**Kick-off: six-rotor crop spraying and spreading drone**

Contract operators who treat small and steep fields need a battery drone that sprays liquids and broadcasts granules. They fly it all season and repair it themselves. We plan 300 a year.

**Work**
- It carries 15 L or 15 kg, liquid or granules, filled from above with the packs in place.
- It flies for 0.16 h with a full load.
- Spraying can empty a full tank within 7 minutes.
- Granules cover a swath of at least 4 m.

**Size and mass**
- At most 2.7 m over the turning propellers and 850 mm high.
- Folded by one person without tools, it is at most 900 mm wide, to go between the wheel arches of a pickup.
- Take-off mass stays under 40 kg.

**Ground**
- It lands fully loaded at up to 0.5 m/s, which the flight controller guarantees.
- Standing full, it clears the ground by 25 mm, for the edges of loading mats.

**Must work with**
- The operators' packs and chargers: 22.2 V, 22 Ah, 84 × 196 × 100 mm, 2.6 kg each, with single-pole 150 A plugs. The number of packs is open.
- Two satellite antennas, 84 mm across, with a clear view of the sky.

**Environment**
Outdoors, in spray mist, fertiliser dust and light rain. Crop chemicals reach every outside surface.

**Repair**
A broken blade or a complete damaged arm is changed in the field with hand tools, with no soldering. Crashes will mostly damage arms, so the rest of the machine must stay together while one comes off.

**Our shop**
We are a light-metal machining and assembly shop. We cannot lay up or cure composites. Two people assemble every machine, so nothing should need fitting or adjusting by feel.

# The design

### What 36 kg asks of six rotors

My first budget is 21.2 kg empty with batteries and 36.2 kg full. That is 355 N, or 59 N a rotor in hover. For gusts and climbing I want twice that, 118 N.

Six equal discs round a hub stand as far from each other as from the centre. With 762 mm propellers and rotors 825 mm out, the tips clear by 825 − 762 = 63 mm and the span is 2,412 mm. The 2.7 m limit would allow propellers of about 860 mm. They would save about a tenth of the power, but the arms would grow by nearly 100 mm and hang lower when folded. Propellers of 660 mm would need about 15% more power and leave less than a tenth of the packs in reserve.

Ideal hover power is 59^1.5 / √(2 × 1.2 × 0.456) = 433 W a rotor. At 65% rotor efficiency this becomes about 670 W, which at 2,550 rpm is 2.5 N m. An 81 × 20 mm outrunner would give 2.5 N m lasting and 5 N m peak, so a full tank would use all of its lasting torque, and about 11% more at the finished weight reckoned below. The load falls as it sprays, but an overheated motor could drop the machine. My stator is therefore 25 mm high, for 2.5 × 25 / 20 = 3.1 N m, with fewer turns to keep the motor's speed. The speed controller holds the peak to 5 N m. Direct drive needs no reducer.

### Two packs in series

Hover with payload drives takes about 5 kW. One pack holds 488 Wh and lasts half the time. Two in parallel would draw over 200 A. In series they give 44.4 V and about 110 A. Over 0.16 h the machine uses 800 of their 977 Wh.

The motors' peak is 300 A. The flight controller cuts this to 150 A after 2 s, and a 200 A time-lag fuse links the packs. Full thrust is therefore a short reserve. At the 40.35 kg reckoned below, hover alone takes about 130 A, so the thrust that lasts is only about 9% above the weight. Whether this is enough to climb over steep fields has to be worked out before release; if not, the machine must lose more weight.

### Arms that fold down, so that lift shuts them

At 118 N, a rotor 552 mm from its hinge makes 65 N m. If the arms folded up, a latch 58 mm from the pin would have to hold 1.1 kN in flight. I put the pin 26 mm below the arm's axis and fold down. Lift then presses the sleeve's flange against the root.

The latch only stops the arm sagging. An arm of about 1.5 kg, centred 0.5 m out, sags with 7.5 N m, or about 9 with a spray rod; 240 N on the latch gives about 14 N m. A lever passes 2 mm over centre against seven disc springs, which take up tolerances, so nobody adjusts it. A harder jolt rocks the anvil flat against the flange, and the latch then holds solid.

The arms are bought 35 × 31 mm carbon tubes. At the sleeve's end the stress is 118 × 481 / 1,619 = 35 MPa. Roots, sleeves, hooks and levers are milled aluminium.

### A flat hub as a box

Two 3 mm plates, 50 mm apart, sandwich the roots. At the middle of the root's screws, lift makes 118 × 0.611 = 72 N m. This becomes 1.4 kN in each plate, or about 180 N on each of eight screws. The plates are routed phenolic laminate. It insulates the open terminals inside and weighs about half as much as aluminium. It is less stiff than carbon sheet.

Both boards lie under a 270 mm hatch, roofed by a foam mat and the battery deck. The two antennas stand on masts 477 mm apart, over 100 mm above the batteries.

### One tank for liquid and granules

A tank above the hub would raise the load and compete with the batteries. Mine hangs between the legs, with its main room centred under the hub. Its filler comes out behind, between two arms. It is rotomoulded HDPE, with turned HDPE necks spin-welded in to get true threads. I estimate 16 L usable.

The rear filler has a price: granules heap below it. Standing level, the tank takes only about 5 L of them, and the rest goes in with the nose tipped down.

A bought DN25 ball valve under the sump is shut for spraying and open for spreading.

### Spinning cups instead of a nozzle boom

A boom needs its own folds, and fine nozzles clog. I hang one spinning cup under each side arm, about 0.8 m from the centre, on a rod that folds along the arm. At 12,000 rpm, throwing 0.02 kg/s from a 31 mm radius takes 0.02 × 1,257 × 0.031² = 0.024 N m of the motor's 0.03. A 1.3 mm orifice passes about 1.2 L/min at 2.5 bar. A check valve in the same cartridge stops drips.

The spreader's disc, 84 mm in radius, turns at 1,000 rpm, so its rim moves at 8.8 m/s. Its gear motor sits in line above it. A servo swings a steel gate under the chute.

### Legs that spread below the cradle

Each leg is a 20 × 3 mm aluminium tube with one bend. Four rails brace the legs, and the two at the sides carry the tank. I estimate 220 N/mm for the four legs together. At the 40.35 kg reckoned below, a full landing at 0.5 m/s then peaks at 396 + √(396² + 220,000 × 40.35 × 0.5²) ≈ 1,940 N, or about 485 N a leg. Acting 173 mm out, this makes about 170 MPa across the screw holes at the clamp, against a yield of about 275.

On steep fields two feet will often touch first. If they take the whole landing, it peaks at 396 + √(396² + 110,000 × 40.35 × 0.5²) ≈ 1,520 N, or 760 N a leg and about 265 MPa. Walls of 1.5 mm would see about 360 MPa and bend, and wider tubes would crowd the tank, which is 4 mm away. At 1 m/s the legs would bend.

### Processes at 300 machines

Six pods make 1,800 of each half a year, which justifies die casting; both halves have draft and drilled holes. The 3,600 blades are moulded in glass-filled nylon, in two hands. A blade of about 72 g, centred 0.16 m out, pulls with 0.072 × 0.16 × 267² = 0.8 kN in hover and 1.6 kN at peak, through an eye 9 mm thick on a 12 mm journal. Spreader housings are moulded too, with bosses cored from both sides. The chute changes shape as it leans, so it is laser-sintered. Round parts are turned, and rails and rods are sawn from tube.

### Leads and hoses through the hinges

Each arm carries two 12 AWG leads and a signal lead to an 80 A controller in its pod. A loop in the root holds 50 mm of slack; folding takes 40. The spray hoses share the side arms with these leads. Liquid that leaks into a pod drains through a 7 mm hole in its floor.

### Assembly and repair

Roots, leg sockets and boards go on the bottom plate. Tank, cradle and legs follow, then walls and top plate. The arms are pinned on and plugged in through the hatch. Spray rods, pump and spreader come next, then deck and batteries, and the blades last.

A blade comes off after its holder's cap. For an arm, packs and deck come off first; then its fold pin and plugs free it, and on a side arm its hose as well. Two things are slower: the speed controller is bonded into its pod half, and the tank comes out only after the legs and the cradle.

### Check against the brief

- **15 L or 15 kg:** not shown for liquid. The 16 L are an estimate, less than a tenth above the need, so the room below the filler's neck has to be taken from the model. Missed for granules when filled standing level. Granules heap at 30 to 35°, and tilted as far, a full machine could topple over its front feet. Will the buyer accept a tilting rest that grips its legs and holds it nose down? If not, the tank needs a new shape.
- **0.16 h:** missed with a safe reserve until the machine is lighter. At 36.2 kg it uses 82% of the packs, but at the 40.35 kg reckoned below, 800 × (40.35 / 36.2)^1.5 ≈ 940 Wh, or 96%. To keep a tenth in reserve it may weigh 38.5 kg at most; to be tested.
- **Tank empty in 7 min:** open. 15 / 2.4 = 6.3 min leaves out what check valves, hoses and flow meter take of the 2.5 bar. This has to be worked out and tested; if both cups together get less than 2.15 L/min, their orifices must be wider.
- **4 m swath:** to be tested.
- **Span and height:** met, 2,412 of 2,700 mm and 738 of 850 mm.
- **Folded width:** met in width, 782 of 900 mm, and without tools; folding by one person is open. The arms hang 162 mm below the feet, so folding needs a stand. The machine is to come with a steady one, which carries the four feet 200 mm up. Whether one person can lift it on, at about 25 kg with its packs, must be tried; if not, the stand must raise it.
- **Under 40 kg:** missed as reckoned; to be weighed. The longer stators add about 0.75 kg to the first budget of 36.2 kg, and the thicker legs 0.4, which makes 37.35 kg. The finished parts may add 3 kg more, which makes 40.35 kg before seals and covers. The motors then give 2.8 of their 3.1 N m in hover, and their peak of 5 N m lifts 1.8 times the weight, or 1.9 times at 38.5 kg, where I wanted twice. Other parts must lose 1.85 kg, and as much again as seals and covers add, to bring it down to 38.5 kg. Which parts can spare it has to be worked out.
- **Landing at 0.5 m/s:** met by calculation on four feet, with 170 of 275 MPa; to be tested. On two feet the 265 MPa prove nothing yet, since they rest on an estimated stiffness. It has to be measured, and if the legs are stiffer, they need a stronger alloy.
- **Clearance of 25 mm:** met. The spreader stands 36 mm up, and about 32 mm with legs and feet loaded.
- **Packs and antennas:** met. The deck takes two packs of 84 × 196 × 100 mm, whose 150 A plugs carry about 130 A in hover. The antennas, 84 mm across, are the highest parts.
- **Weather and chemicals:** missed at the hub; the rest is to be tested. The hub stays open beside the hinges, so its boards rely on varnish. Wet dust could short them in flight, so seals must close these gaps and the roots around their leads, with a membrane vent for the barometer. How the seals let the leads through with their plugs on has to be worked out.
- **Field repair:** met for blades. Missed for arms: they change with hand tools and no soldering, but packs and battery deck must come off to reach the plugs. The plugs and the grips that hold their leads must move behind sealed covers in the hub's walls, and their places there have to be worked out.
- **No adjusting by feel:** met at the latches and at the motors. There both bearing spacers are turned to 21 ± 0.01 mm, so any two pair within 0.02 mm, which is less than the axial play of the C3 bearings. Missed at the spray rods, whose friction depends on how far the nut is tightened. A spring and a stop must set it; their sizes have to be worked out from the rod's weight and tried.
- **300 a year:** the processes suit it; not costed.
- **All season:** no proof yet. The life of blades, bearings, hinges and latches has to be worked out and tried in an endurance run.

The model that follows doesn't yet have the stand, the lighter parts, the remedy for granules, the hub's seals, the covers for the plugs or the rods' springs and stops. All of them must be settled before its release, the hub's seals first.

design.py (build123d, millimetres) builds the pieces and their assembly, and ends with product, the parts list, where each made piece names the folder of its shop programs. Its other words: bodies: what moves as one, the first standing still; joins: how the copies of a body hold; joints: a tree, each at 0 in the pose drawn; stops: copies that meet at the end of a range; followers: pushed along until they touch; springs: their two ends; cables: drawn only; order: each copy with the way it comes from, and how far; show: about six seconds of the product at work; carries: the load of its use; yearly: how many are made in a year; spec: the ratings, loads, sizes and flows of such a product; drives: what moves each axis; tools: tool points with their payload; balances: it walks, flies, swims or balances. Part 1 of 4:

FILE: design.py
"""Six-rotor spraying and spreading drone, 15 L, with folding arms. The nose points to -y."""
import functools
import math
from collections import namedtuple

from build123d import *


# A hole: its mouth, the way it runs, its size and its kind (drill, blind, ream, spot, sink, tap, tap through).
Bore = namedtuple("Bore", "at way d depth kind", defaults=["drill"])
# A turned groove: the diameters of its face and its floor, the height of its lower flank and its width.
Groove = namedtuple("Groove", "face floor z width")
UP, DOWN, RIGHT, LEFT, AFT, FORE = (0, 0, 1), (0, 0, -1), (1, 0, 0), (-1, 0, 0), (0, 1, 0), (0, -1, 0)
BOTH = (1, -1)
PITCH = {2: 0.4, 2.5: 0.45, 3: 0.5, 4: 0.7, 5: 0.8, 6: 1}  # ISO 261, coarse
CLEAR = {3: 3.4, 4: 4.5, 5: 5.5}  # ISO 273, medium
SINK_D = 6.8  # countersink for ISO 10642 M3
DRILL_POINT = 0.3  # height of a 118 degree point, in diameters
LEAD_IN = 0.4  # chamfer on reamed bores and on what enters a fork
DRAFT = math.tan(math.radians(1.5))


def polar(r, degrees):
    return r * math.cos(math.radians(degrees)), r * math.sin(math.radians(degrees))


def ring(r, count, first=0):
    return [polar(r, first + 360 * k / count) for k in range(count)]


def corners(x, y):
    return [(x, y), (-x, y), (-x, -y), (x, -y)]


# ---- Skeleton
ARM_ANGLES = [0, 60, 120, 180, 240, 300]
SIDE_ARMS = [0, 3]
ARM_Z = 471
ROTOR_R = 825
PROP_R = 381
BLADE_ANGLES = [88, -5, 3, 88, -29, 27]
ROD_LEAN = 15

# ---- Hinge root (x from the hub's centre, z from the arm's axis)
ROOT_IN, ROOT_WALL_X, ROOT_FACE = 162, 266, 280
ROOT_W, ROOT_GAP, ROOT_H = 45, 30, 50
ROOT_SCREWS = [(x, s * 19) for x in (176, 201, 226, 251) for s in BOTH]
ROOT_WINDOW = (20, 36, 4.5)
ROOT_FLUTE = (272, 2, 28, 5.5, 2)  # x, z, length, width, depth
ROOT_CABLE_D = 28
CABLE_GRIP, GRIP_HOLES = (ROOT_GAP, 24, 3), [(9, -2, 4.5), (-9, -2, 4.5), (9, 5, 2.5), (-9, 5, 3.5)]  # y, z and diameter of each lead
GRIP_SLIT = 1
FOLD_X, FOLD_Z, FOLD_D, FOLD_EAR = 273, -26, 6, 7
HOOK_X, LEVER_X, LATCH_Z, LATCH_D = 274, 301, 32, 5
HOOK_W, HOOK_EARS_W, LEVER_W, SIDE_PLAY = 10, 30, 20, 0.3
MAST_X, MAST_SCREW_R = 238.5, 19
ROOT_HOLES = [
    *[Bore((x, y, s * ROOT_H / 2), (0, 0, -s), 3, (ROOT_H - ROOT_WINDOW[1]) / 2, "tap through") for x, y in ROOT_SCREWS for s in BOTH],
    *[Bore((MAST_X, s * MAST_SCREW_R, ROOT_H / 2), DOWN, 3, 7, "tap") for s in BOTH],
    Bore((FOLD_X, ROOT_W / 2, FOLD_Z), FORE, FOLD_D, ROOT_W, "ream"),
    Bore((HOOK_X, HOOK_EARS_W / 2, LATCH_Z), FORE, LATCH_D, HOOK_EARS_W, "ream")]

# ---- Hinge sleeve and arm tube
TUBE_D, TUBE_BORE, TUBE_IN = 35, 31, 289
SLEEVE_D, SLEEVE_BORE, FLANGE_X, SLEEVE_END = 42, 35.06, 289, 344
LIP_W, LIP_Z, KNUCKLE_R = 24, 40, 6
BEAK_X, BEAK_Z = 293.5, 37  # the lip overhangs the lever's noses, so that a shut latch can't lift off
# The noses bear on a steel anvil that rocks on its lower edge against disc springs: 240 N when shut, 310 N over dead centre
ANVIL, ANVIL_FOOT, ANVIL_LEAN, ANVIL_RANGE = (20, 14.5, 2), 22, 3, [-3, 3.5]
SPRING_Z, SPRING_POCKET, SPRING_SEAT_X = 31.5, 10.2, 284.5
DISC_SPRING, DISC_SPRINGS, DISC_FREE_H = (10, 4.2, 0.6), 7, 0.85  # DIN 2093 form; 5.95 free, 4.9 fitted
SPRING_L = FLANGE_X - SPRING_SEAT_X + (SPRING_Z - DISC_SPRING[1] / 2 - ANVIL_FOOT) * math.tan(math.radians(ANVIL_LEAN))
ANVIL_PIN = (4, 8)
LUG_XS, LUG_Z, LUG_R, LUG_W = (306, 335), -25.5, 4, 12
SLIT_W, SLIT_SAW, SLIT_FROM = 1.5, 40, (310, -34.5)
KEEPER_X = 316
SLEEVE_HOLES = [
    Bore((FOLD_X, (ROOT_GAP - SIDE_PLAY) / 2, FOLD_Z), FORE, FOLD_D, ROOT_GAP - SIDE_PLAY, "ream"),
    *[Bore((x, 10, LUG_Z), FORE, 6, 10 - LUG_W / 2, "spot") for x in LUG_XS],
    *[Bore((x, LUG_W / 2, LUG_Z), FORE, CLEAR[3], LUG_W / 2, "spot") for x in LUG_XS],
    *[Bore((x, -SLIT_W / 2, LUG_Z), FORE, 3, 6, "tap through") for x in LUG_XS],
    *[Bore((KEEPER_X, s * SLEEVE_D / 2, 0), (0, -s, 0), 6, 0.3, "spot") for s in BOTH],
    *[Bore((KEEPER_X, s * (SLEEVE_D / 2 - 0.3), 0), (0, -s, 0), 3, 3.5, "tap through") for s in BOTH],
    Bore((BEAK_X, 0, SPRING_Z), LEFT, SPRING_POCKET, BEAK_X - SPRING_SEAT_X, "spot"),
    Bore((ROOT_FACE, 0, SPRING_Z), RIGHT, 3, SPRING_SEAT_X - ROOT_FACE, "tap through")]

# ---- Latch (hook from its root pin, lever from its own pin)
HOOK_SPAN, HOOK_EYE_R, HOOK_RISE, HOOK_R, HOOK_IN_R = LEVER_X - HOOK_X, 5.5, 6, 16.5, 8.5
HOOK_OPEN, LEVER_OPEN = 60, 80
HEEL_R, HEEL_LANDS = 2, (-6.5, -5)  # the heel lands on the root when the hook is open
HOOK_FOOT_R, HOOK_DROP = 3.5, LATCH_Z - SLEEVE_D / 2  # the foot lands on the sleeve and sets the noses before the anvil
FRICTION_RING, RING_RECESS = (6, 1.5), (9, 1)  # an O-ring on each side of the root eye keeps the hook where it is put
NOSE_R, PAST_CENTRE = 3, 2  # shut, the noses stand so far over the line of the pins
NOSE_AT = (FLANGE_X - LEVER_X + (LATCH_Z + PAST_CENTRE - ANVIL_FOOT) * math.tan(math.radians(ANVIL_LEAN)) + (ANVIL[2] + NOSE_R) / math.cos(math.radians(ANVIL_LEAN)), PAST_CENTRE)
NOSE_TOP, NOSE_CHIN = (tuple(Vector(NOSE_AT) + Vector(polar(NOSE_R, a)))[:2] for a in (92, 212))
LEVER_OUTLINE = [NOSE_TOP, (15, 6), (18, 6), (31, 16), (42, 16), (42, 13.5), (32, 8), (22, -HOOK_DROP), (9, -HOOK_DROP), (-6, -4.2), NOSE_CHIN]
LEVER_FORK = 18
HOOK_HOLES = [*[Bore((x, y, 0), FORE, LATCH_D, y + HOOK_W / 2, "ream") for x, y in ((0, HOOK_W / 2 - RING_RECESS[1]), (HOOK_SPAN, HOOK_W / 2))],
              *[Bore((0, s * HOOK_W / 2, 0), (0, -s, 0), *RING_RECESS, "spot") for s in BOTH]]
LEVER_HOLES = [Bore((0, LEVER_W / 2, 0), FORE, LATCH_D, LEVER_W, "ream")]

# ---- Hub
PLATE_T, HUB_FLAT, HUB_CORNER = 3, 250, 263
HUB_FLOOR, HUB_CEILING = ARM_Z - ROOT_H / 2, ARM_Z + ROOT_H / 2
HUB_BOTTOM, HUB_TOP = HUB_FLOOR - PLATE_T, HUB_CEILING + PLATE_T
WALL_R, WALL_L, WALL_T, TAB_X, TAB_L, TAB_H = 243, 202, 2, 55, 30, 2.8
HATCH_D, DECK_D, DECK_GAP = 270, 330, 3.5
HATCH_SEAL_D, HATCH_SEAL_T = 302, 5  # a closed-cell mat between the spacers roofs the hatch; the deck squeezes its rim by 30%
DECK_TOP = HUB_TOP + DECK_GAP + PLATE_T
DECK_POSTS, RIM_POSTS = ring(156, 6), ring(231, 6, 30)
STANDOFF = [(0, 0), (3.7, 0), (4, 0.3), (4, ROOT_H - 0.3), (3.7, ROOT_H), (0, ROOT_H)]
STANDOFF_HOLES = [Bore((0, 0, 0), UP, 3, 9, "tap"), Bore((0, 0, ROOT_H), DOWN, 3, 9, "tap")]
DECK_SPACER = [(1.7, 0), (3.7, 0), (3.7, DECK_GAP), (1.7, DECK_GAP)]
SOCKET_XS, SOCKET_Y, SOCKET_D = (52, 26, -26, -52), 203, 14  # AS150 single-pole connectors
HOLDER_SIZE, HOLDER_SCREWS = (146, 22, 10), (-68, 0, 68)
SOCKET_COLLAR = (17, 2)  # shut in between holder and top plate
HOLDER_HOLES = [*[Bore((x, 0, 0), DOWN, SOCKET_D + 0.25, 10) for x in SOCKET_XS], *[Bore((x, 0, 0), DOWN, SOCKET_COLLAR[0] + 0.5, SOCKET_COLLAR[1], "spot") for x in SOCKET_XS],
                *[Bore((x, 0, 0), DOWN, 3, 10, "tap through") for x in HOLDER_SCREWS]]
WHIP_AT, WHIP_H = (50, 228), 138
LAMP_WINDOW = (32, 26, 10)  # x, length, height
# Every screw and plug of the boards lies under the hatch
POWER_BOARD_AT, POWER_BOARD, POWER_BOARD_HOLES = (0, 60), (86, 92, 2), corners(37, 40)
DRIVER_BOARD_AT, DRIVER_BOARD, DRIVER_BOARD_HOLES = (0, -94), (100, 60, 1.6), corners(45, 25)
MAIN_PADS, MAIN_PAD_HOLE, BRANCH_SOCKETS = [(-15, 28), (15, 28)], 6.4, [(-20, -39), (20, -39)]  # plus and minus, 6 AWG; converter and power module
ARM_SOCKETS, ARM_SOCKET = [(1, 0), (1, 20), (-1, 20), (-1, 0), (-1, -20), (1, -20)], (37, 12.4, 7.2, 4.2)  # side and y; XT60: x, reach, pitch, height of the pins
ARM_LEAD_TURNS = {20: [(72, 92, 468)], 0: [(84, 52, 472), (108, 18, 476)], -20: [(76, 27, 474), (72, -30, 480), (62, -88, 480)]}
SIGNAL_LEAD_TURNS = {20: [(44, 10, 472), (46, 70, 486)], 0: [(60, -20, 487), (95, -10, 487)], -20: [(44, -58, 474), (50, -88, 481)]}
DRIVER_SOCKETS = {"supply": (-31, 23), "signals": (4, 24), "servo": (30, 24), "spreader": (-28, -9), "atomizer 2": (-9, -9), "atomizer 1": (9, -9), "pump": (28, -9)}
SUPPLY_PITCH = 5  # XT30
POST_H, BOARD_R = 10, 3
BOARD_POSTS = [(x0 + x, y0 + y) for (x0, y0), holes in ((POWER_BOARD_AT, POWER_BOARD_HOLES), (DRIVER_BOARD_AT, DRIVER_BOARD_HOLES)) for x, y in holes]
GROMMETS, GROMMET_D = corners(178, 100) + ring(190, 2), 16
MAST_LEAD_AT = (250, -32)
CONTROLLER_Y, CONTROLLER, CONTROLLER_PAD_T = -25, (54, 72, 20), 6  # square between the two boards
CONVERTER_AT, CONVERTER = (-90, -22), (58, 74, 24)
MODULE_AT, MODULE = (100, -5), (34, 52, 14)
FUSE_AT, FUSE = (0, 121), (56, 24, 18)  # holder for an ISO 20934 SF36 link
RECEIVER_AT, RECEIVER = (90, -66), (32, 46, 12)

# ---- Batteries
BATTERY, BATTERY_X, BATTERY_R = (84, 196, 100), 45, 9
GRIP_PAD = (62, 150, 1)
END_PAD = (56, 72, 2)
STRAP_Y, STRAP_W, STRAP_T, BUCKLE_Z = 48, 25, 1.2, 60
STRAP_SLOTS = [(x, s * STRAP_Y, w) for x, w in ((-89, 4), (0, 6), (89, 4)) for s in BOTH]

# ---- Antenna masts
MAST_FOOT_T, MAST_FOOT_W, MAST_D, MAST_L = 3, 8, 6, 192
MAST_DOWEL, MAST_DOWEL_X = (2.5, 6), 5.2  # keeps the mast from turning; mast, seat and antenna are bonded in a jig, the lead toward the nose
MAST_FOOT_HOLES = [Bore((0, 0, 0), UP, CLEAR[3], MAST_FOOT_T, "sink"), Bore((MAST_DOWEL_X, 0, 0), UP, MAST_DOWEL[0] + 0.1, MAST_FOOT_T)]
MAST_COLLAR = [(0, 0), (7.5, 0), (7.5, 22), (4.8, 35), (3.5, 35), (3.05, 34.5), (3.05, 17), (0, 17)]
MAST_COLLAR_HOLES = [Bore((0, 0, 0), UP, 3, 8, "tap"), Bore((MAST_DOWEL_X, 0, 0), UP, MAST_DOWEL[0] + 0.1, 3.5, "blind")]
MAST_SEAT = [(3.5, 0), (5, 0), (6.5, 10), (21.5, 12), (22, 12.5), (22, 15), (0, 15), (0, 10), (3.05, 10), (3.05, 0.5)]
PUCK_D, PUCK_H, BOOT_D, BOOT_Z = 84, 22, 9, 10

# ---- Legs and cradle
LEG_X, LEG_Y, LEG_D, LEG_WALL = 148, 130, 20, 3  # the flight controller sets it down at 0.5 m/s at most
LEG_TOP, KNEE_Z, KNEE_R, LEG_SPLAY = HUB_BOTTOM - 4, 127, 80, 56
FOOT_R, FOOT_NECK = 10.5, 18  # hard polyurethane, 95 Shore A, since the ball overhangs the slanted tube; pressed in wet
KNEE_SETBACK = KNEE_R * math.tan(math.radians(LEG_SPLAY / 2))
SHIN_TO_FOOT = (KNEE_Z - FOOT_R) / math.cos(math.radians(LEG_SPLAY))
THIGH_L, SHIN_L = LEG_TOP - KNEE_Z - KNEE_SETBACK, SHIN_TO_FOOT - FOOT_NECK - KNEE_SETBACK
LEG_SOCKET = [(10.6, -32), (12.5, -32), (13, -31.5), (13, -6), (21.5, -6), (22, -5.5), (22, 0), (7, 0), (7, -4), (10.1, -4), (10.1, -31.5)]
LEG_SOCKET_SCREWS, LEG_SOCKET_PIN = ring(17.5, 4, 45), 20
LEG_SOCKET_HOLES = [*[Bore((x, y, 0), DOWN, 3, 6, "tap through") for x, y in LEG_SOCKET_SCREWS],
                    Bore((13, 0, -LEG_SOCKET_PIN), LEFT, 3.7, 4), Bore((0, 13, -LEG_SOCKET_PIN), FORE, 3.7, 4)]
RAIL_Z, RAIL_D, RAIL_WALL, RAIL_SETBACK = 233, 18, 1.5, 11
CLAMP_R, CLAMP_H, CLAMP_ARM_R, CLAMP_REACH, CLAMP_SCREW = 13, 30, 12, 36, 27
PILOT_D = 2.7  # for ST3.5 tapping screws

# ---- Tank
TANK_WALL, TANK_EDGE, TANK_BLEND = 3, 12, 5
TANK_W, TANK_SIDE_W = 268, 320
TANK_PROFILE = [(-150, 248), (150, 248), (150, 372), (105, 428), (-105, 428), (-150, 372)]  # y, z
TANK_SIDE_PROFILE = [(-80, 242), (80, 242), (116, 268), (116, 365), (85, 405), (-85, 405), (-116, 365), (-116, 268)]
SUMP_TOP, SUMP_FLOOR = (120, -112, 135, 262), (46, -104, 18, 196)  # half width, y from, y to, z
OUTLET_Y, OUTLET_D, OUTLET_BORE, OUTLET_Z = -60, 47.8, 25, 174  # G1 1/2
FILLER_Y, FILLER_D, FILLER_Z, SPOUT_W, SPOUT_TOP = 312, 102, 432, 128, 404
SPOUT_MOUTH, SPOUT_SLOPE = (150, 256), 28  # y, z: the floor falls more steeply than granules need to slide
TANK_SEAM = (335, 1, 0.4)  # z, width, height
DRAIN_Y, PROBE_X, BOSS_D, BOSS_H, BOSS_THREAD = -6, -27, 17, 7, (12, 1.5)  # two spin-welded bosses take drain and probe
TANK_HOLES = [Bore((x, DRAIN_Y, SUMP_FLOOR[3]), UP, BOSS_D, TANK_WALL + 1) for x in (0, PROBE_X)]
TANK_PAD = (160, 160, 22)  # squeezed to 15, it holds the tank down on its rails
FILLER_PITCH, FILLER_THREAD, FILLER_HOLE = 3, 21.5, 96
OUTLET_PITCH, OUTLET_THREAD, OUTLET_HOLE = 2.309, 16, 50
# both threaded necks are turned collars that are spin-welded in
FILLER_COLLAR = [(45, 401), (47.8, 401), (47.8, SPOUT_TOP), (53.5, SPOUT_TOP), (53.5, 406), (51, 406), (51, 430.5), (49.5, FILLER_Z), (45, FILLER_Z)]
OUTLET_COLLAR = [(OUTLET_BORE / 2, OUTLET_Z), (22.9, OUTLET_Z), (OUTLET_D / 2, 175), (OUTLET_D / 2, 194), (32, 194), (32, 196), (24.8, 196), (24.8, 199), (22.6, 199), (OUTLET_BORE / 2, 180)]
CAP_H, CAP_T, CAP_FLUTES, CAP_FLUTE_L = 30, 2.5, 24, 23
SEAL_GAP, CAP_GASKET_T, OUTLET_GASKET_T = 2, 3, 2.5  # foam squeezed by a third, rubber by a fifth
TANK_CAP = [(51.5, 0), (55, 0), (55, CAP_H - 2), (53, CAP_H), (3, CAP_H), (3, CAP_H - CAP_T), (51, CAP_H - CAP_T), (51, 7), (51.5, 7)]
CAP_VENTS = [Bore((x, y, CAP_H), DOWN, 2, CAP_T) for x, y in ring(5.8, 2)]  # under the valve's umbrella
TANK_STRAP_X, TANK_STRAP_W, TANK_STRAP_SCREW_Y = 82, 18, 166

# ---- Pump and plumbing
PUMP_AT, PUMP_D = (32, 160, 178), 52
HANGER_XS, HANGER_W, HANGER_R, HANGER_DROP = (48, 102), 10, 12.5, 22
HANGER_FEET = (-4, 64)  # from the rail's axis
HANGER_HOLES = [*[Bore((0, y, -HANGER_DROP), UP, 4, 7, "tap" if y < HANGER_R else "tap through") for y in HANGER_FEET],
                Bore((0, HANGER_R + 3, 0), FORE, 4, 7, "tap through")]
METER_X, TEE_X, PLUMBING_Y = -52, -4, 158

# ---- Cable ties: where they sit, then the tube's radius, the lead's radius and its distance
MAST_TIES, MAST_TIE = (85, 125, 160), (MAST_D / 2, 2.2, 5.2)
RAIL_TIES, RAIL_TIE = (-95, -55), (RAIL_D / 2, 4.4, 12)
INLINE_X, INLINE_D, INLINE_L = -14, 12, 24  # the spreader unplugs under the front rail
INLINE_TIE = (RAIL_D / 2, INLINE_D / 2, (RAIL_D + INLINE_D) / 2)
ROD_TIES, ROD_TIE = (-85, -125, -165), (9, 3.2, 12.2)

# ---- Motor pod (from the rotor's axis, at the arm's height)
POD_R, POD_NECK, POD_BLEND, POD_END, POD_TUBE_STOP = 48, 22, 60, -132, -62
POD_TOP, POD_BOTTOM = 19, -21
POD_TOP_SKIN, POD_TOP_ROOM = [(0, 0), (6, 0.3), (POD_TOP, 4.5)], [(-1, 2.3), (5, 2.6), (16, 6.2)]  # z, inset
POD_BOTTOM_SKIN, POD_BOTTOM_ROOM = [(0, 0), (-5, 0.3), (POD_BOTTOM, 6)], [(1, 2.4), (-3.5, 2.7), (-6, 5), (-16.5, 8.8)]
POD_TOP_ROOTS, POD_BOTTOM_ROOTS = [(4, 1), (16.5, 8.5)], [(-3, 2), (-18.5, 7.5)]  # floors of the cooling grooves
# The lamp's nose: z, radius, half width
POD_TOP_NOSE, POD_TOP_NOSE_ROOM = [(0, 54, 28), (5.5, 53.7, 27.7), (18, 43, 24)], [(-1, 51.6, 25.6), (4.5, 51.3, 25.3), (15, 41.5, 22)]
POD_BOTTOM_NOSE = [(0, 54, 28), (-5.5, 53.7, 27.7), (-17, 49.5, 25), (-20, 41.5, 23)]
FIN_PITCH = 6
TOP_GROOVES = range(-100, -62, FIN_PITCH)
BOTTOM_GROOVES = [*range(-100, -44, FIN_PITCH), *range(-30, 31, FIN_PITCH)]
CLAMP_GAP, POD_LUG_H = 0.4, 6
POD_CLAMP_SCREWS = [(x, s * 25.5) for x in (-123, -111) for s in BOTH]
POD_CASE_SCREWS, POD_CASE_SEAT = [(0, s * 34) for s in BOTH], -5
POD_KEEPER_X, POD_KEEPER_Z = -95, 22.2
MOTOR_SCREWS, MOTOR_LEAD_X = ring(19, 4, 45), -32
BRACKET_X, BRACKET_SCREW_Y, POD_DRAIN_D = -38, 15, 7
HOSE_EXIT_X, HOSE_EXIT_D = -112, 16
LENS_W, LENS_Z, LENS_T = 50, -15, 2.5
LENS_FACE = [(54.6, 0), (54.2, -6), (50.8, LENS_Z)]
POD_TOP_HOLES = [*[Bore((x, y, 0), UP, 3, 6.5, "tap") for x, y in POD_CASE_SCREWS],
                 *[Bore((x, y, CLAMP_GAP), UP, CLEAR[3], POD_LUG_H - CLAMP_GAP) for x, y in POD_CLAMP_SCREWS],
                 *[Bore((x, y, 16), UP, CLEAR[4], 3) for x, y in MOTOR_SCREWS],
                 Bore((POD_KEEPER_X, 0, 17.4), UP, 3, 5, "tap through"), Bore((MOTOR_LEAD_X, 0, 16), UP, 10, 8)]
POD_BOTTOM_HOLES = [*[Bore((x, y, -POD_LUG_H), UP, 3, POD_LUG_H - CLAMP_GAP, "tap through") for x, y in POD_CLAMP_SCREWS],
                    *[Bore((x, y, POD_CASE_SEAT), UP, CLEAR[3], -POD_CASE_SEAT) for x, y in POD_CASE_SCREWS],
                    *[Bore((BRACKET_X, s * BRACKET_SCREW_Y, POD_BOTTOM), UP, 3, 7, "tap") for s in BOTH],
                    Bore((HOSE_EXIT_X, 0, -15), DOWN, HOSE_EXIT_D, 8),
                    Bore((BRACKET_X, 0, -16), DOWN, POD_DRAIN_D, 8)]  # drain
ESC, ESC_X = (54, 42, 13), -1
LAMP_BOARD, LAMP_BOARD_R, LAMP_BOARD_Z, LAMP_PADS = (36, 12, 1.6), 1.5, -8.5, (15, -15)

# ---- Motor: 81 x 25 stator, two 6901 C3 bearings (12 x 24 x 6)
STATOR_D, STATOR_BORE, STATOR_Z, STATOR_H, STATOR_SLOTS = 81, 48, 26, 25, 36
BEARING_ZS, BEARING_SEAT, SHAFT_D = (17, 44), 23.99, 11.99  # 24 M7, with retaining compound for 150 C, and 12 g6
CLIP_GROOVE, CLIP_T = (25.2, 1.3), 1.2  # DIN 472 24, under the lower bearing
CARRIER = [(12.4, 13.8), (14.5, 13.8), (14.9, 14.2), (14.9, 19), (42.5, 19), (43, 19.5), (43, 21), (25.5, 21), (25.5, 26), (23.98, 26), (23.98, 36),
           (23.4, 36.6), (15.5, 37), (14.5, 52), (10.5, 52), (10.5, 50), (BEARING_SEAT / 2, 50), (BEARING_SEAT / 2, 14.2)]
CARRIER_GROOVE = Groove(BEARING_SEAT, CLIP_GROOVE[0], BEARING_ZS[0] - CLIP_GROOVE[1], CLIP_GROOVE[1])
CARRIER_HOLES = [*[Bore((x, y, 19), UP, 4, 8.5, "tap") for x, y in MOTOR_SCREWS], Bore((MOTOR_LEAD_X, 0, 19), UP, 10, 2.6),
                 *[Bore((x, y, 19), UP, 6.5, 18.5) for x, y in ring(19, 4)]]
BEARING_SPACER = [(10.4, 0), (11.6, 0), (11.9, 0.3), (11.9, 20.7), (11.6, 21), (10.4, 21)]
SHAFT_SPACER = [(6.05, 0), (7.2, 0), (7.5, 0.3), (7.5, 20.7), (7.2, 21), (6.05, 21)]  # takes the shaft screw's pull past the balls; both spacers are 21 +-0.01 long, so any two pair
MAGNET_RING = [(43, 22), (44.5, 22), (44.5, 54), (43, 54), (43, 51), (41, 51), (41, 26), (43, 26)]
BELL = [(41, 51.3), (42.6, 51.3), (42.98, 51.7), (42.98, 54), (44.5, 54), (44.5, 60), (45.5, 60), (45.5, 61), (44.5, 61.5), (22, 62), (22, 64.5), (21.5, 65),
        (8, 65), (7.5, 64.5), (7.5, 55), (41, 55)]
BELL_HUB_R, BELL_CEILING = 20, 59.5
VENTS, VENT_H, VENT_CUTTER, VENT_R = 12, 3, 20, 49
HOLDER_BOLTS = ring(15.5, 4, 45)
BELL_HOLES = [Bore((x, y, 55), UP, 4, 10, "tap through") for x, y in HOLDER_BOLTS]
SHAFT_END = BEARING_ZS[0] + 0.6  # short of the stack, so that the washer clamps the narrowest rings
SHAFT = [(0, SHAFT_END), (5.6, SHAFT_END), (SHAFT_D / 2, SHAFT_END + 0.7), (SHAFT_D / 2, 50), (7.2, 50), (7.52, 51), (7.52, 65), (9.75, 65), (9.75, 66.5), (4, 66.5), (4, 77.5), (3.5, 78), (0, 78)]
SHAFT_HOLES = [Bore((0, 0, SHAFT_END), UP, 5, 10.5, "tap")]
SHAFT_WASHER = (5.3, 15, 2)

# ---- Blade holder and blades
BLADE_PIVOT, BLADE_Z, BLADE_ROOT_R, BLADE_ROOT_T, JOURNAL_D, WASHER_T = 28, 79, 14.5, 9, 12, 0.5  # the eye holds twice the pull at the motor's peak torque
HOLDER_Z, HOLDER_T, HOLDER_R, HOLDER_W, HOLDER_POST_X, HOLDER_POST_R = 65, 6, 21, 21, 9.5, 3.5
PAD_Z, CAP_PLATE_Z = BLADE_Z - BLADE_ROOT_T / 2 - WASHER_T, BLADE_Z + BLADE_ROOT_T / 2 + WASHER_T
CAP_PLATE, CAP_RIB, CAP_PILOT = (23, 3), (16, 5), 2  # width and height of each; the journals stand in the cap, which ties them together
JOURNAL_TOP = CAP_PLATE_Z + CAP_PILOT - 0.2  # the cap squeezes the washers before it meets the journal's end
BLADE_HOLDER_HOLES = [*[Bore((x, y, HOLDER_Z + HOLDER_T), DOWN, CLEAR[4], HOLDER_T) for x, y in HOLDER_BOLTS],
                      *[Bore((s * BLADE_PIVOT, 0, JOURNAL_TOP), DOWN, 5, 11, "tap") for s in BOTH],
                      *[Bore((s * HOLDER_POST_X, 0, CAP_PLATE_Z), DOWN, 3, 7, "tap") for s in BOTH],
                      Bore((0, 0, HOLDER_Z + 1.6), UP, 8.1, HOLDER_T - 1.6, "ream"), Bore((0, 0, HOLDER_Z), UP, 20, 1.6, "spot")]
CAP_PLATE_HOLES = [*[Bore((s * x, 0, CAP_RIB[1]), DOWN, CLEAR[d], CAP_RIB[1]) for x, d in ((BLADE_PIVOT, 5), (HOLDER_POST_X, 3)) for s in BOTH],
                   *[Bore((s * BLADE_PIVOT, 0, 0), UP, JOURNAL_D + 0.05, CAP_PILOT, "spot") for s in BOTH]]
# from the pivot: station, leading edge, trailing edge, thickness, pitch angle, height of the pitch axis, camber
# The neck rises at 2.5 degrees, so that the blade's pull takes the lift's bending off it
BLADE_ROWS = [(7, 12, -12, 6, 0, 0, 0), (16, 13, -13, 6, 1, 0, 0), (27, 15, -18, 5.8, 8, 0.4, 0.3), (42, 18, -31, 5.4, 17, 1.2, 1.4), (62, 21, -42, 4.8, 21, 2.6, 2.6),
              (90, 23, -44, 4.5, 20, 3.3, 3.2), (130, 23, -41, 4.2, 17, 3.6, 3.2), (180, 21, -35, 3.8, 14, 3.5, 2.8), (230, 18, -29, 3.3, 12, 3, 2.3),
              (280, 14, -23, 2.8, 10.5, 2, 1.8), (320, 10, -19, 2.3, 9.5, 1, 1.3), (342, 5, -17, 2, 9, 0.8, 0.9), (PROP_R - BLADE_PIVOT, -3, -15, 1.6, 9, 1, 0.4)]
BLADE_CORING = [(8.9, 4.5), (9.1, 2.2), (11.2, 2.2), (11.4, 4.5)]  # r, z: a ring in each face of the eye, under the cap
BLADE_LAND, BLADE_HEEL = 0.8, BLADE_ROOT_R - 0.3  # edge land and the flat for the gate
BLADE_SWING = (-121.8, 121.7)  # until the blade meets its holder

# ---- Atomizer rod (from its pivot, plumb)
ROD_PIVOT_Z, ROD_D, ROD_WALL, ROD_TOP, ROD_END = -53, 18, 1, -20, -223
BRACKET_T, BRACKET_W, BRACKET_BASE, BRACKET_FORK = 16, 20, (40, 4), 10
TONGUE_W, TONGUE_RECESS = 9, (10, 0.5)  # the friction washers sit captive in the tongue
BRACKET_H = POD_BOTTOM - ROD_PIVOT_Z
BRACKET_EYE_D, BRACKET_EYE_Z, ROD_BOLT_HEAD_BORE = 9, 18, 9
BRACKET_HOLES = [*[Bore((0, s * BRACKET_SCREW_Y, BRACKET_H), DOWN, CLEAR[3], BRACKET_BASE[1]) for s in BOTH],
                 Bore((0, 0, BRACKET_H), DOWN, POD_DRAIN_D, BRACKET_H - BRACKET_EYE_Z, "blind"),  # the pod drains through the bracket's eye
                 Bore((0, BRACKET_W / 2, 0), FORE, 5.2, BRACKET_W), Bore((0, BRACKET_W / 2, BRACKET_EYE_Z), FORE, BRACKET_EYE_D, BRACKET_W),
                 Bore((0, -BRACKET_W / 2, 0), AFT, ROD_BOLT_HEAD_BORE, BRACKET_W / 2)]  # the bolt's head passes one ear and squeezes washers and tongue on the other
ROD_SOCKET_R, KNUCKLE_BOLT_Z = 11, -30
KNUCKLE = [(9.5, -42), (10.7, -42), (ROD_SOCKET_R, -41.7), (ROD_SOCKET_R, 8), (0, 8), (0, ROD_TOP), (9.05, ROD_TOP), (9.05, -41.5)]
TONGUE_ROOT = -12
KNUCKLE_BOLT_HOLE = Bore((ROD_SOCKET_R, 0, KNUCKLE_BOLT_Z), LEFT, 3.2, 2 * ROD_SOCKET_R)
KNUCKLE_HOLES = [Bore((0, TONGUE_W / 2, 0), FORE, 5.2, TONGUE_W), *[Bore((0, s * TONGUE_W / 2, 0), (0, -s, 0), *TONGUE_RECESS, "spot") for s in BOTH], KNUCKLE_BOLT_HOLE]

# ---- Atomizer (from the rod's end)
STEM_R, STEM_L, STEM_SCREW_Z = 7.9, 46, 39  # the housing's stem stands in the rod
HOUSING_R, HOUSING_FOOT, MOTOR_FACE, PLATE_FOOT = 24, -46, -48, -52
ATOMIZER_HOUSING = [(14.5, HOUSING_FOOT), (HOUSING_R, HOUSING_FOOT), (HOUSING_R, -14), (10.5, -1), (10, 0), (STEM_R, 0), (STEM_R, STEM_L - 1), (STEM_R - 0.6, STEM_L),
                    (3.75, STEM_L), (3.75, -11), (14.5, -11)]
HOUSING_GROOVES = [Groove(2 * HOUSING_R, 2 * HOUSING_R - 2.4, z, 2) for z in (-40, -35, -30)]
# The aluminium plate carries the motor's heat into the spray
ATOMIZER_PLATE = [(4.2, PLATE_FOOT), (32, PLATE_FOOT), (32.5, -51.5), (32.5, -49.5), (25, HOUSING_FOOT), (14.1, HOUSING_FOOT), (14.1, MOTOR_FACE), (4.2, MOTOR_FACE)]
CUP_BORE, CUP_FOOT, CUP_FLOOR = 5, -78, -74  # reamed; it sits on the plain shaft against an 8 mm shoulder
ATOMIZER_CUP = [(CUP_BORE / 2, CUP_FOOT), (15, CUP_FOOT), (30, -59), (31, -57), (31, -53.5), (29.2, -53.5), (28, -59), (16, CUP_FLOOR), (CUP_BORE / 2, CUP_FLOOR)]
CUP_GROOVES, CUP_GROOVE = 24, (1.5, 1)
ATOMIZER_SCREWS, ATOMIZER_MOTOR_SCREWS, FEED_AT = ring(19, 3, 90), ring(9.5, 2), (0, -19)
FEED_D, FEED_BORE, FEED_L, FEED_END = 5, 3, 62, -56  # one tube from the hose into the cup keeps the motor dry
BARB_TIP_D, BARB_L, BARB_LAND, BARB_NECK_D, HOSE_LAP = 3.8, 4, 0.5, 4.2, 10.5  # tail for 6 x 4 polyurethane hose
FEED_TUBE = [(FEED_BORE / 2, 0), (FEED_D / 2, 0), (FEED_D / 2, FEED_L - BARB_L), (BARB_TIP_D / 2, FEED_L), (FEED_BORE / 2, FEED_L)]
BARB_NECK = Groove(FEED_D, BARB_NECK_D, FEED_L - HOSE_LAP, HOSE_LAP - BARB_L - BARB_LAND)
# The valve in the tube's end opens at 0.2 bar, eight times the tank's head; its orifice passes 1.2 L/min at the pump's 2.5 bar
DRIP_VALVE_D, DRIP_VALVE_L, DRIP_ORIFICE, CRIMP_LIP = 4, 10, 1.3, 0.5
DRIP_VALVE_SEAT = Bore((0, 0, 0), UP, DRIP_VALVE_D, DRIP_VALVE_L + CRIMP_LIP, "blind")
ATOMIZER_HOUSING_HOLES = [*[Bore((x, y, HOUSING_FOOT), UP, 3, 11, "tap") for x, y in ATOMIZER_SCREWS], Bore((*FEED_AT, HOUSING_FOOT), UP, FEED_D + 0.1, 42),
                          Bore((STEM_R, 0, STEM_SCREW_Z), LEFT, 2.3, 5)]
ATOMIZER_PLATE_HOLES = [*[Bore((x, y, PLATE_FOOT), UP, CLEAR[3], 6, "sink") for x, y in ATOMIZER_SCREWS + ATOMIZER_MOTOR_SCREWS], Bore((*FEED_AT, PLATE_FOOT), UP, FEED_D + 0.5, 6)]

# ---- Spreader (from the disc's axis, at floor height)
INLET_Y = 55
SPREADER_Y = OUTLET_Y - INLET_Y
SPREADER_R, SPREADER_FRONT, SKIN = 97, -40, 2.5
GUARD_Z, GUARD_T, BOX_Z, LID_Z = 36, 4, 70, 110
BOX_FLOOR, LID_TOP = BOX_Z + SKIN, LID_Z + SKIN
LID_SCREWS = [polar(SPREADER_R + 1, a) for a in (0, 60, 120, 180)]
GUARD_SCREWS = [polar(90.5, a) for a in (35, 90, 145)]
GUSSET_XS, GUSSET_H = (-62, -33, 0, 33, 62), 22
CAN_D, CAN_H, CAN_SCREWS = 46, 52, ring(29, 4, 45)
GEARMOTOR_SCREWS = ring(14, 4)
DISC_R, DISC_Z, VANES = 84, 47, 4
# The chute drops the granules near the axis: the disc, turning clockwise, carries them past the baffle and fans them out ahead
DROP_Y, DROP_R, CHUTE_WALL, CHUTE_END = 26, 11, 1.6, 75
CHUTE_ROWS = [(CHUTE_END, DROP_Y - 1, DROP_Y + 1, DROP_R), (LID_Z, 32, INLET_Y, OUTLET_BORE / 2)]  # z, centres of both ends, radius
CHUTE_SCREWS, CHUTE_EAR_Z, CHUTE_BOSS_H, CAN_BOSS_H = [(s * 21, 46) for s in BOTH], 100, 8, 5
SERVO_AT, SERVO, SERVO_SCREWS = (38, DROP_Y), (30, 14, 25), (-11.5, 26.5)
SERVO_Z, SERVO_TAB_Z, SERVO_LEAD_AT = 80, 88, (20, 0)  # its lead runs up inside the can
SPLINE_TEETH, SPLINE_D, SPLINE_ROOT_D, HORN_D, HORN_T, HORN_SCREWS = 25, 5.9, 5.4, 20, 4.5, ring(7, 2, 90)  # 25T servo spline and disc horn
GATE_R, GATE_T, GATE_Z = 14.5, 1.5, BOX_FLOOR + 0.5
HORN_Z = GATE_Z + GATE_T
SPLINE_Z = HORN_Z + 1.5
DISC_SHAFT_D = 8.004  # 8 k5
DISC_SHAFT = [(0, 47.2), (3.6, 47.2), (DISC_SHAFT_D / 2, 47.8), (DISC_SHAFT_D / 2, 77.5), (5, 77.5), (5, 90), (7.5, 92.5), (7.5, 107), (3.4, 107), (3.03, 106.6), (3.03, 95), (0, 95)]
DISC_FLAT, DISC_HUB_TOP, DISC_BEARING_SEAT = 3.2, 62, 15.96
DISC_SHAFT_HOLES = [Bore((0, 0, 47.2), UP, 3, 8, "tap"), Bore((7.5, 0, 101), LEFT, 3, 5, "tap through")]
# The white neck is a ball valve: shut for spraying, open for granules and to drain the tank
VALVE_SPIGOT, VALVE_SOCKET_H, BALL_R, BALL_Z = 40, 9, 20, 142
VALVE_NUT = [(21.1, 163), (29, 163), (30, 164), (30, 187), (29, 188), (OUTLET_D / 2, 188), (OUTLET_D / 2, 167), (21.1, 167)]
NUT_FLUTES = 12


# ================================================================ Features
def spun(profile):
    """A solid of revolution about z, from (r, z) corners."""
    return Solid.revolve(Face(Wire.make_polygon([(r, 0, z) for r, z in profile])), 360, Axis.Z)


def turn(profile, at=(0, 0), mode=Mode.ADD):
    """Revolves a profile into the part that is being built."""
    with BuildSketch(Plane((*at, 0), RIGHT, FORE)) as section:
        with BuildLine():
            Polyline(*profile, close=True)
        make_face()
    revolve(section.sketch, Axis((*at, 0), UP), mode=mode)


def rod(at, way, d, length, mode=Mode.ADD, end_d=None):
    """A cylinder or, with end_d, a cone from a point along a direction."""
    add(Plane(at, z_dir=way) * spun([(0, 0), (d / 2, 0), ((end_d or d) / 2, length), (0, length)]), mode=mode)


def tap_drill_depth(hole):
    return hole.depth + 3 * PITCH[hole.d]


def drill(holes):
    """Cuts a table of holes into the part that is being built."""
    cuts = []
    for hole in holes:
        r = hole.d / 2
        profile = [(0, 0), (r, 0), (r, hole.depth), (0, hole.depth)]
        if hole.kind == "tap":
            core, deep = r - PITCH[hole.d] / 2, tap_drill_depth(hole)
            profile[3:] = [(core, hole.depth), (core, deep), (0, deep + 2 * DRILL_POINT * core)]
        if hole.kind == "blind":
            profile[3] = (0, hole.depth + DRILL_POINT * hole.d)
        if hole.kind == "sink":
            profile[1:2] = [(SINK_D / 2, 0), (r, SINK_D / 2 - r)]
        if hole.kind == "ream":
            profile[1:2] = [(r + LEAD_IN, 0), (r, LEAD_IN)]
        cuts.append(Plane(hole.at, z_dir=hole.way) * spun(profile))
    if cuts:
        add(cuts, mode=Mode.SUBTRACT)


def turned(profile, holes=(), grooves=()):
    with BuildPart() as part:
        turn(profile)
        for face, floor, z, width in grooves:
            turn([(face / 2, z), (floor / 2, z), (floor / 2, z + width), (face / 2, z + width)], mode=Mode.SUBTRACT)
        drill(holes)
    return part.part


def washer(bore, d, t):
    return turned([(bore / 2, 0), (d / 2, 0), (d / 2, t), (bore / 2, t)])


def slab(size, r, holes=(), d=3.2, edge=0):
    """A rounded rectangle that stands on z = 0."""
    with BuildPart() as part:
        with BuildSketch():
            RectangleRounded(*size[:2], r)
            if holes:
                with Locations(*holes):
                    Circle(d / 2, mode=Mode.SUBTRACT)
        extrude(amount=size[2])
        if edge:
            chamfer(part.edges().group_by(Axis.Z)[-1], edge)
    return part.part


def box(x0, x1, y0, y1, mode=Mode.ADD, r=0):
    """A rectangle by its sides, in the sketch that is being drawn."""
    face = Face(Wire.make_polygon([(x0, y0), (x1, y0), (x1, y1), (x0, y1)]))
    add(face.fillet_2d(r, face.vertices()) if r else face, mode=mode)


def outline(points, mode=Mode.ADD):
    """A closed polygon, in the sketch that is being drawn."""
    face = Face(Wire.make_polygon(points))
    add(face if face.normal_at().Z > 0 else -face, mode=mode)


def nearest(builder, *points):
    return [builder.vertices().sort_by_distance((*p, 0))[0] for p in points]


def turned_by(point, degrees):
    return tuple(Vector(*point).rotate(Axis.Z, degrees))[:2]


# ================================================================ Hub
ROOT_POINTS = [turned_by(p, a) for a in ARM_ANGLES for p in ROOT_SCREWS]
MAST_POINTS = [(s * MAST_X + x, y) for s in BOTH for x, y in ring(MAST_SCREW_R, 4)]
LEG_POINTS = [(x0 + x, y0 + y) for x0, y0 in corners(LEG_X, LEG_Y) for x, y in LEG_SOCKET_SCREWS]
STRAP_POINTS = [(s * TANK_STRAP_X, TANK_STRAP_SCREW_Y) for s in BOTH]
HOLDER_POINTS = [(x, SOCKET_Y) for x in HOLDER_SCREWS]


def plate_holes(points, d=CLEAR[3], kind="drill"):
    return [Bore((x, y, PLATE_T), DOWN, d, PLATE_T, kind) for x, y in points]


TOP_PLATE_HOLES = [*plate_holes(ROOT_POINTS + RIM_POSTS + HOLDER_POINTS, kind="sink"), *plate_holes(MAST_POINTS), *plate_holes([WHIP_AT], 6.4),
                   *plate_holes([(s * MAST_LEAD_AT[0], MAST_LEAD_AT[1]) for s in BOTH], 6.4)]
BOTTOM_PLATE_HOLES = plate_holes(ROOT_POINTS + RIM_POSTS + DECK_POSTS + LEG_POINTS + BOARD_POSTS + STRAP_POINTS)
TOP_PLATE_HOLES += plate_holes(DECK_POSTS)
DECK_HOLES = plate_holes(DECK_POSTS, kind="sink")


def hub_outline():
    """The hexagon with its corners cut back for the hinges, and the slots for the walls' tabs."""
    with BuildSketch() as plan:
        RegularPolygon(HUB_FLAT, 6, major_radius=False)
        RegularPolygon(HUB_CORNER, 6, major_radius=False, rotation=30, mode=Mode.INTERSECT)
        fillet(plan.vertices(), 8)
        with PolarLocations(WALL_R, 6, 30):
            with Locations((0, TAB_X), (0, -TAB_X)):
                SlotCenterToCenter(TAB_L, WALL_T + 0.3, rotation=90, mode=Mode.SUBTRACT)
    return plan.sketch


def make_top_plate():
    with BuildPart() as part:
        extrude(hub_outline(), PLATE_T)
        with BuildSketch():
            Circle(HATCH_D / 2)  # hatch under the deck
            with Locations(*[(x, SOCKET_Y) for x in SOCKET_XS]):
                Circle(SOCKET_D / 2 + 0.3)
        extrude(amount=PLATE_T, mode=Mode.SUBTRACT)
        drill(TOP_PLATE_HOLES)
    return part.part


def make_bottom_plate():
    with BuildPart() as part:
        extrude(hub_outline(), PLATE_T)
        with Locations(*GROMMETS):
            Hole(GROMMET_D / 2)
        drill(BOTTOM_PLATE_HOLES)
    return part.part


def make_side_wall():
    with BuildPart() as part:
        with BuildSketch():
            Rectangle(WALL_L, ROOT_H - 0.2)
            with Locations((TAB_X, 0), (-TAB_X, 0)):
                Rectangle(TAB_L, ROOT_H + 2 * TAB_H)
                with GridLocations(TAB_L + 3.6, ROOT_H - 0.2, 2, 2):
                    Circle(1.8, mode=Mode.SUBTRACT)  # reliefs at the tabs' roots
        extrude(amount=WALL_T)
    return part.part


def make_rear_wall():
    with BuildPart() as part:
        add(make_side_wall())
        with BuildSketch():
            with Locations((LAMP_WINDOW[0], 0)):
                RectangleRounded(*LAMP_WINDOW[1:], 3)
        extrude(amount=WALL_T, mode=Mode.SUBTRACT)
    return part.part


def make_battery_deck():
    with BuildPart() as part:
        with BuildSketch():
            Circle(DECK_D / 2)
            for x, y, w in STRAP_SLOTS:
                with Locations((x, y)):
                    RectangleRounded(w, STRAP_W + 1.8, 0.9, mode=Mode.SUBTRACT)
        extrude(amount=PLATE_T)
        drill(DECK_HOLES)
    return part.part


def make_hatch_seal():
    with BuildPart() as part:
        with BuildSketch():
            Circle(HATCH_SEAL_D / 2)
        extrude(amount=HATCH_SEAL_T)
    return part.part


def make_hub_standoff():
    return turned(STANDOFF, STANDOFF_HOLES)


def make_deck_spacer():
    return turned(DECK_SPACER)


def make_socket_holder():
    with BuildPart() as part:
        with BuildSketch():
            RectangleRounded(*HOLDER_SIZE[:2], 5)
        extrude(amount=-HOLDER_SIZE[2])
        drill(HOLDER_HOLES)
    return part.part


def make_grip_pad():
    return slab(GRIP_PAD, 3)


def make_controller_pad():
    return slab((*CONTROLLER[:2], CONTROLLER_PAD_T), 4)


def make_tank_pad():
    return slab(TANK_PAD, 10)


def make_power_board():
    with BuildPart() as part:
        add(slab(POWER_BOARD, BOARD_R, POWER_BOARD_HOLES))
        with Locations(*MAIN_PADS):
            Hole(MAIN_PAD_HOLE / 2)
    return part.part


def make_driver_board():
    return slab(DRIVER_BOARD, BOARD_R, DRIVER_BOARD_HOLES)


def make_lamp_board():
    return slab(LAMP_BOARD, LAMP_BOARD_R)


def make_mast_foot():
    with BuildPart() as part:
        with BuildSketch():
            Circle(9)
            for angle in (0, 90):
                SlotCenterToCenter(2 * MAST_SCREW_R, MAST_FOOT_W, rotation=angle)
            with PolarLocations(MAST_SCREW_R, 4):
                Circle(CLEAR[3] / 2, mode=Mode.SUBTRACT)
        extrude(amount=MAST_FOOT_T)
        drill(MAST_FOOT_HOLES)
    return part.part


def make_mast_collar():
    return turned(MAST_COLLAR, MAST_COLLAR_HOLES)


def make_mast():
    with BuildPart() as part:
        rod((0, 0, 0), UP, MAST_D, MAST_L)
    return part.part


def make_mast_seat():
    return turned(MAST_SEAT)

# ================================================================ Arm hinge
def make_hinge_root():
    with BuildPart() as part:
        with BuildSketch():
            box(ROOT_IN, ROOT_FACE, -ROOT_W / 2, ROOT_W / 2)
            box(ROOT_IN - 20, ROOT_WALL_X, -ROOT_GAP / 2, ROOT_GAP / 2, Mode.SUBTRACT, r=9)
        extrude(amount=ROOT_H / 2, both=True)
        with BuildSketch(Plane.XZ) as ears:  # their flat undersides stop the arm at 90 degrees
            box(ROOT_WALL_X, ROOT_FACE, FOLD_Z - FOLD_EAR, 0)
            fillet(nearest(ears, (ROOT_FACE, FOLD_Z - FOLD_EAR)), FOLD_EAR + 0.8)
        extrude(amount=ROOT_W / 2, both=True)
        with BuildSketch(Plane.XZ):
            box(ROOT_WALL_X - 10, ROOT_FACE, FOLD_Z - FOLD_EAR, FOLD_Z + KNUCKLE_R + 0.5)
        extrude(amount=ROOT_GAP / 2, both=True, mode=Mode.SUBTRACT)
        with BuildSketch(Plane.XZ):
            box(2 * HOOK_X - ROOT_FACE, ROOT_FACE, ROOT_H / 2, LATCH_Z)
            with Locations((HOOK_X, LATCH_Z)):
                Circle(ROOT_FACE - HOOK_X)
        extrude(amount=HOOK_EARS_W / 2, both=True)
        with BuildSketch(Plane.XZ):
            box(ROOT_WALL_X, ROOT_FACE, ROOT_H / 2, ROOT_H)
        extrude(amount=(HOOK_W + SIDE_PLAY) / 2, both=True, mode=Mode.SUBTRACT)
        with BuildSketch(Plane.XZ):
            with Locations(*[(x, 0) for x, _ in ROOT_SCREWS[::2]]):
                RectangleRounded(*ROOT_WINDOW)
        windows = extrude(amount=ROOT_W, both=True, mode=Mode.PRIVATE)
        for s in BOTH:
            add(split(windows, Plane((0, s * (ROOT_GAP / 2 - 1.5), 0), z_dir=(0, s, 0)), mode=Mode.PRIVATE), mode=Mode.SUBTRACT)
            with BuildSketch(Plane.XZ.offset(s * ROOT_W / 2)):
                with Locations(ROOT_FLUTE[:2]):
                    SlotOverall(*ROOT_FLUTE[2:4], rotation=90)
            extrude(amount=-s * ROOT_FLUTE[4], mode=Mode.SUBTRACT)
        rod((ROOT_FACE, 0, 0), LEFT, ROOT_CABLE_D, 24, Mode.SUBTRACT)
        drill(ROOT_HOLES)
    return part.part


def make_cable_grip():
    with BuildPart() as part:
        add(slab(CABLE_GRIP, 2))
        drill([Bore((y, z, 0), UP, d - 0.3, CABLE_GRIP[2]) for y, z, d in GRIP_HOLES])
        with BuildSketch():  # the leads are pressed in through slits, with their plugs on
            for y, z, _ in GRIP_HOLES:
                box(y - GRIP_SLIT / 2, y + GRIP_SLIT / 2, *sorted((z, math.copysign(CABLE_GRIP[1], z))))
        extrude(amount=CABLE_GRIP[2], mode=Mode.SUBTRACT)
    return part.part


def make_hinge_sleeve():
    with BuildPart() as part:
        with BuildSketch(Plane.YZ.offset(FLANGE_X)) as barrel:
            Circle(SLEEVE_D / 2)
            box(-LUG_W / 2, LUG_W / 2, LUG_Z - LUG_R, 0)
            fillet(nearest(barrel, (LUG_W / 2, -20), (-LUG_W / 2, -20)), 8.5)
        extrude(amount=SLEEVE_END - FLANGE_X)
        with BuildSketch(Plane.XZ) as scallops:  # leaves two lugs of the keel
            box(FLANGE_X, SLEEVE_END + 10, -40, -SLEEVE_D / 2 - 0.1)
            for x in LUG_XS:
                with Locations((x, LUG_Z + 5)):
                    SlotCenterToCenter(10, 2 * LUG_R, rotation=90, mode=Mode.SUBTRACT)
            fillet([v for v in scallops.vertices().group_by(Axis.Y)[-1] if v.X < SLEEVE_END], 4.2)
        extrude(amount=ROOT_W, both=True, mode=Mode.SUBTRACT)
        with BuildSketch(Plane.YZ.offset(ROOT_FACE)) as flange:
            box(-ROOT_W / 2, ROOT_W / 2, FOLD_Z - KNUCKLE_R, ROOT_H / 2, r=3)
            box(-LIP_W / 2, LIP_W / 2, 0, LIP_Z, r=1.5)
            fillet(nearest(flange, (LIP_W / 2, ROOT_H / 2), (-LIP_W / 2, ROOT_H / 2)), 6.5)
        extrude(amount=FLANGE_X - ROOT_FACE)
        with BuildSketch(Plane.YZ.offset(FLANGE_X)):
            box(-LIP_W / 2, LIP_W / 2, 0, LIP_Z, r=1.5)
            box(-LIP_W, LIP_W, 0, BEAK_Z, Mode.SUBTRACT)
        extrude(amount=BEAK_X - FLANGE_X)
        with BuildSketch(Plane.XZ):
            box(FOLD_X, ROOT_FACE, FOLD_Z - KNUCKLE_R, FOLD_Z + KNUCKLE_R)
            with Locations((FOLD_X, FOLD_Z)):
                Circle(KNUCKLE_R)
        extrude(amount=(ROOT_GAP - SIDE_PLAY) / 2, both=True)
        rod((SLEEVE_END, 0, 0), LEFT, SLEEVE_BORE, SLEEVE_END - TUBE_IN, Mode.SUBTRACT)
        rod((SLEEVE_END, 0, 0), LEFT, SLEEVE_BORE + 1, 0.5, Mode.SUBTRACT, SLEEVE_BORE)
        rod((ROOT_FACE, 0, 0), RIGHT, ROOT_CABLE_D, TUBE_IN - ROOT_FACE, Mode.SUBTRACT)
        with BuildSketch(Plane.XZ):
            SlotCenterPoint((SLEEVE_END, SLIT_FROM[1]), SLIT_FROM, SLIT_SAW)
        extrude(amount=SLIT_W / 2, both=True, mode=Mode.SUBTRACT)
        drill(SLEEVE_HOLES)
    return part.part


def make_latch_hook():
    with BuildPart() as part:
        with BuildSketch(Plane.XZ) as side:
            with Locations((HOOK_SPAN / 2, HOOK_RISE)):
                Circle(HOOK_R)
                Circle(HOOK_IN_R, mode=Mode.SUBTRACT)
            box(-10, HOOK_SPAN + 10, -20, 0, Mode.SUBTRACT)
            box(HOOK_SPAN / 2 - HOOK_IN_R, HOOK_SPAN / 2 + HOOK_IN_R, -20, HOOK_RISE, Mode.SUBTRACT)
            with Locations((0, 0), (HOOK_SPAN, 0)):
                Circle(HOOK_EYE_R)
            heel = Vector(turned_by(HEEL_LANDS, -HOOK_OPEN))
            under = heel.normalized().rotate(Axis.Z, math.degrees(math.acos((HOOK_EYE_R - HEEL_R) / heel.length)))
            outline([(0, 0), under * HOOK_EYE_R, heel + under * HEEL_R, (heel.X, heel.Y + HEEL_R), (0, heel.Y + HEEL_R)])
            with Locations(heel):
                Circle(HEEL_R)
            SlotCenterPoint((HOOK_SPAN, (HOOK_FOOT_R - HOOK_DROP) / 2), (HOOK_SPAN, 0), 2 * HOOK_FOOT_R)
            fillet(nearest(side, (-3, 5), (5, 2), (HOOK_SPAN - 5, 2), (HOOK_SPAN + 3, 5), *[(HOOK_SPAN + s * HOOK_FOOT_R, -4) for s in BOTH]), 3.8)
        extrude(amount=HOOK_W / 2, both=True)
        chamfer(part.faces().filter_by(Axis.Y).edges(), LEAD_IN)
        drill(HOOK_HOLES)
    return part.part


def make_latch_lever():
    with BuildPart() as part:
        with BuildSketch(Plane.XZ) as side:
            outline(LEVER_OUTLINE)
            fillet(nearest(side, *[LEVER_OUTLINE[k] for k in (2, 3, 6, 7, 8)]), 5)
            fillet(nearest(side, *LEVER_OUTLINE[4:6]), 1)
            with Locations(NOSE_AT):
                Circle(NOSE_R)
        extrude(amount=LEVER_W / 2, both=True)
        with BuildSketch(Plane.XZ):
            box(-20, LEVER_FORK, -20, 20)
        extrude(amount=(HOOK_W + SIDE_PLAY) / 2, both=True, mode=Mode.SUBTRACT)
        drill(LEVER_HOLES)
    return part.part


def make_latch_anvil():
    with BuildPart() as part:
        with BuildSketch():
            box(-ANVIL[0] / 2, ANVIL[0] / 2, 0, ANVIL[1], r=1)
            with Locations((0, SPRING_Z - ANVIL_FOOT + 0.1)):
                Circle(ANVIL_PIN[0] / 2 + 0.2, mode=Mode.SUBTRACT)
        extrude(amount=ANVIL[2])
    return part.part


def make_arm_tube():
    with BuildPart() as part:
        with BuildSketch(Plane.YZ.offset(TUBE_IN)):
            Circle(TUBE_D / 2)
            Circle(TUBE_BORE / 2, mode=Mode.SUBTRACT)
        extrude(amount=ROTOR_R + POD_TUBE_STOP - TUBE_IN)
        drill([Bore((KEEPER_X, TUBE_D / 2, 0), FORE, 3.2, TUBE_D), Bore((ROTOR_R + POD_KEEPER_X, 0, TUBE_D / 2), DOWN, 3.2, 3),
               Bore((ROTOR_R + HOSE_EXIT_X, 0, 0), DOWN, HOSE_EXIT_D, TUBE_D)])
    return part.part


# ================================================================ Motor pod
def pod_form(rows, end, lean=0.03):
    """The teardrop body through rows of (z, inset); its square end at x = end leans with the draft."""
    blend_y = POD_NECK + POD_BLEND
    blend = Vector(-math.sqrt((POD_R + POD_BLEND) ** 2 - blend_y ** 2), blend_y)
    with BuildPart() as form:
        for z, inset in rows:
            with BuildSketch(Plane.XY.offset(z)):
                with BuildLine():
                    x, y, meet = end + lean * abs(z), POD_NECK - inset, blend.normalized() * (POD_R - inset)
                    Polyline((blend.X, y), (x, y), (x, -y), (blend.X, -y))
                    for s in BOTH:
                        TangentArc((blend.X, s * y), (meet.X, s * meet.Y), tangent=(1, 0))
                    ThreePointArc(meet, (POD_R - inset, 0), (meet.X, -meet.Y))
                make_face()
        loft(ruled=True)
    return form.part


def pod_nose(rows):
    with BuildPart() as form:
        for z, r, half in rows:
            with BuildSketch(Plane.XY.offset(z)):
                Circle(r)
                box(33, r + 1, -half, half, Mode.INTERSECT)
        loft(ruled=True)
    return form.part


def along_arm(profile):
    """A solid of revolution about the arm's axis, from (r, x) corners."""
    return Plane((0, 0, 0), AFT, RIGHT) * spun(profile)
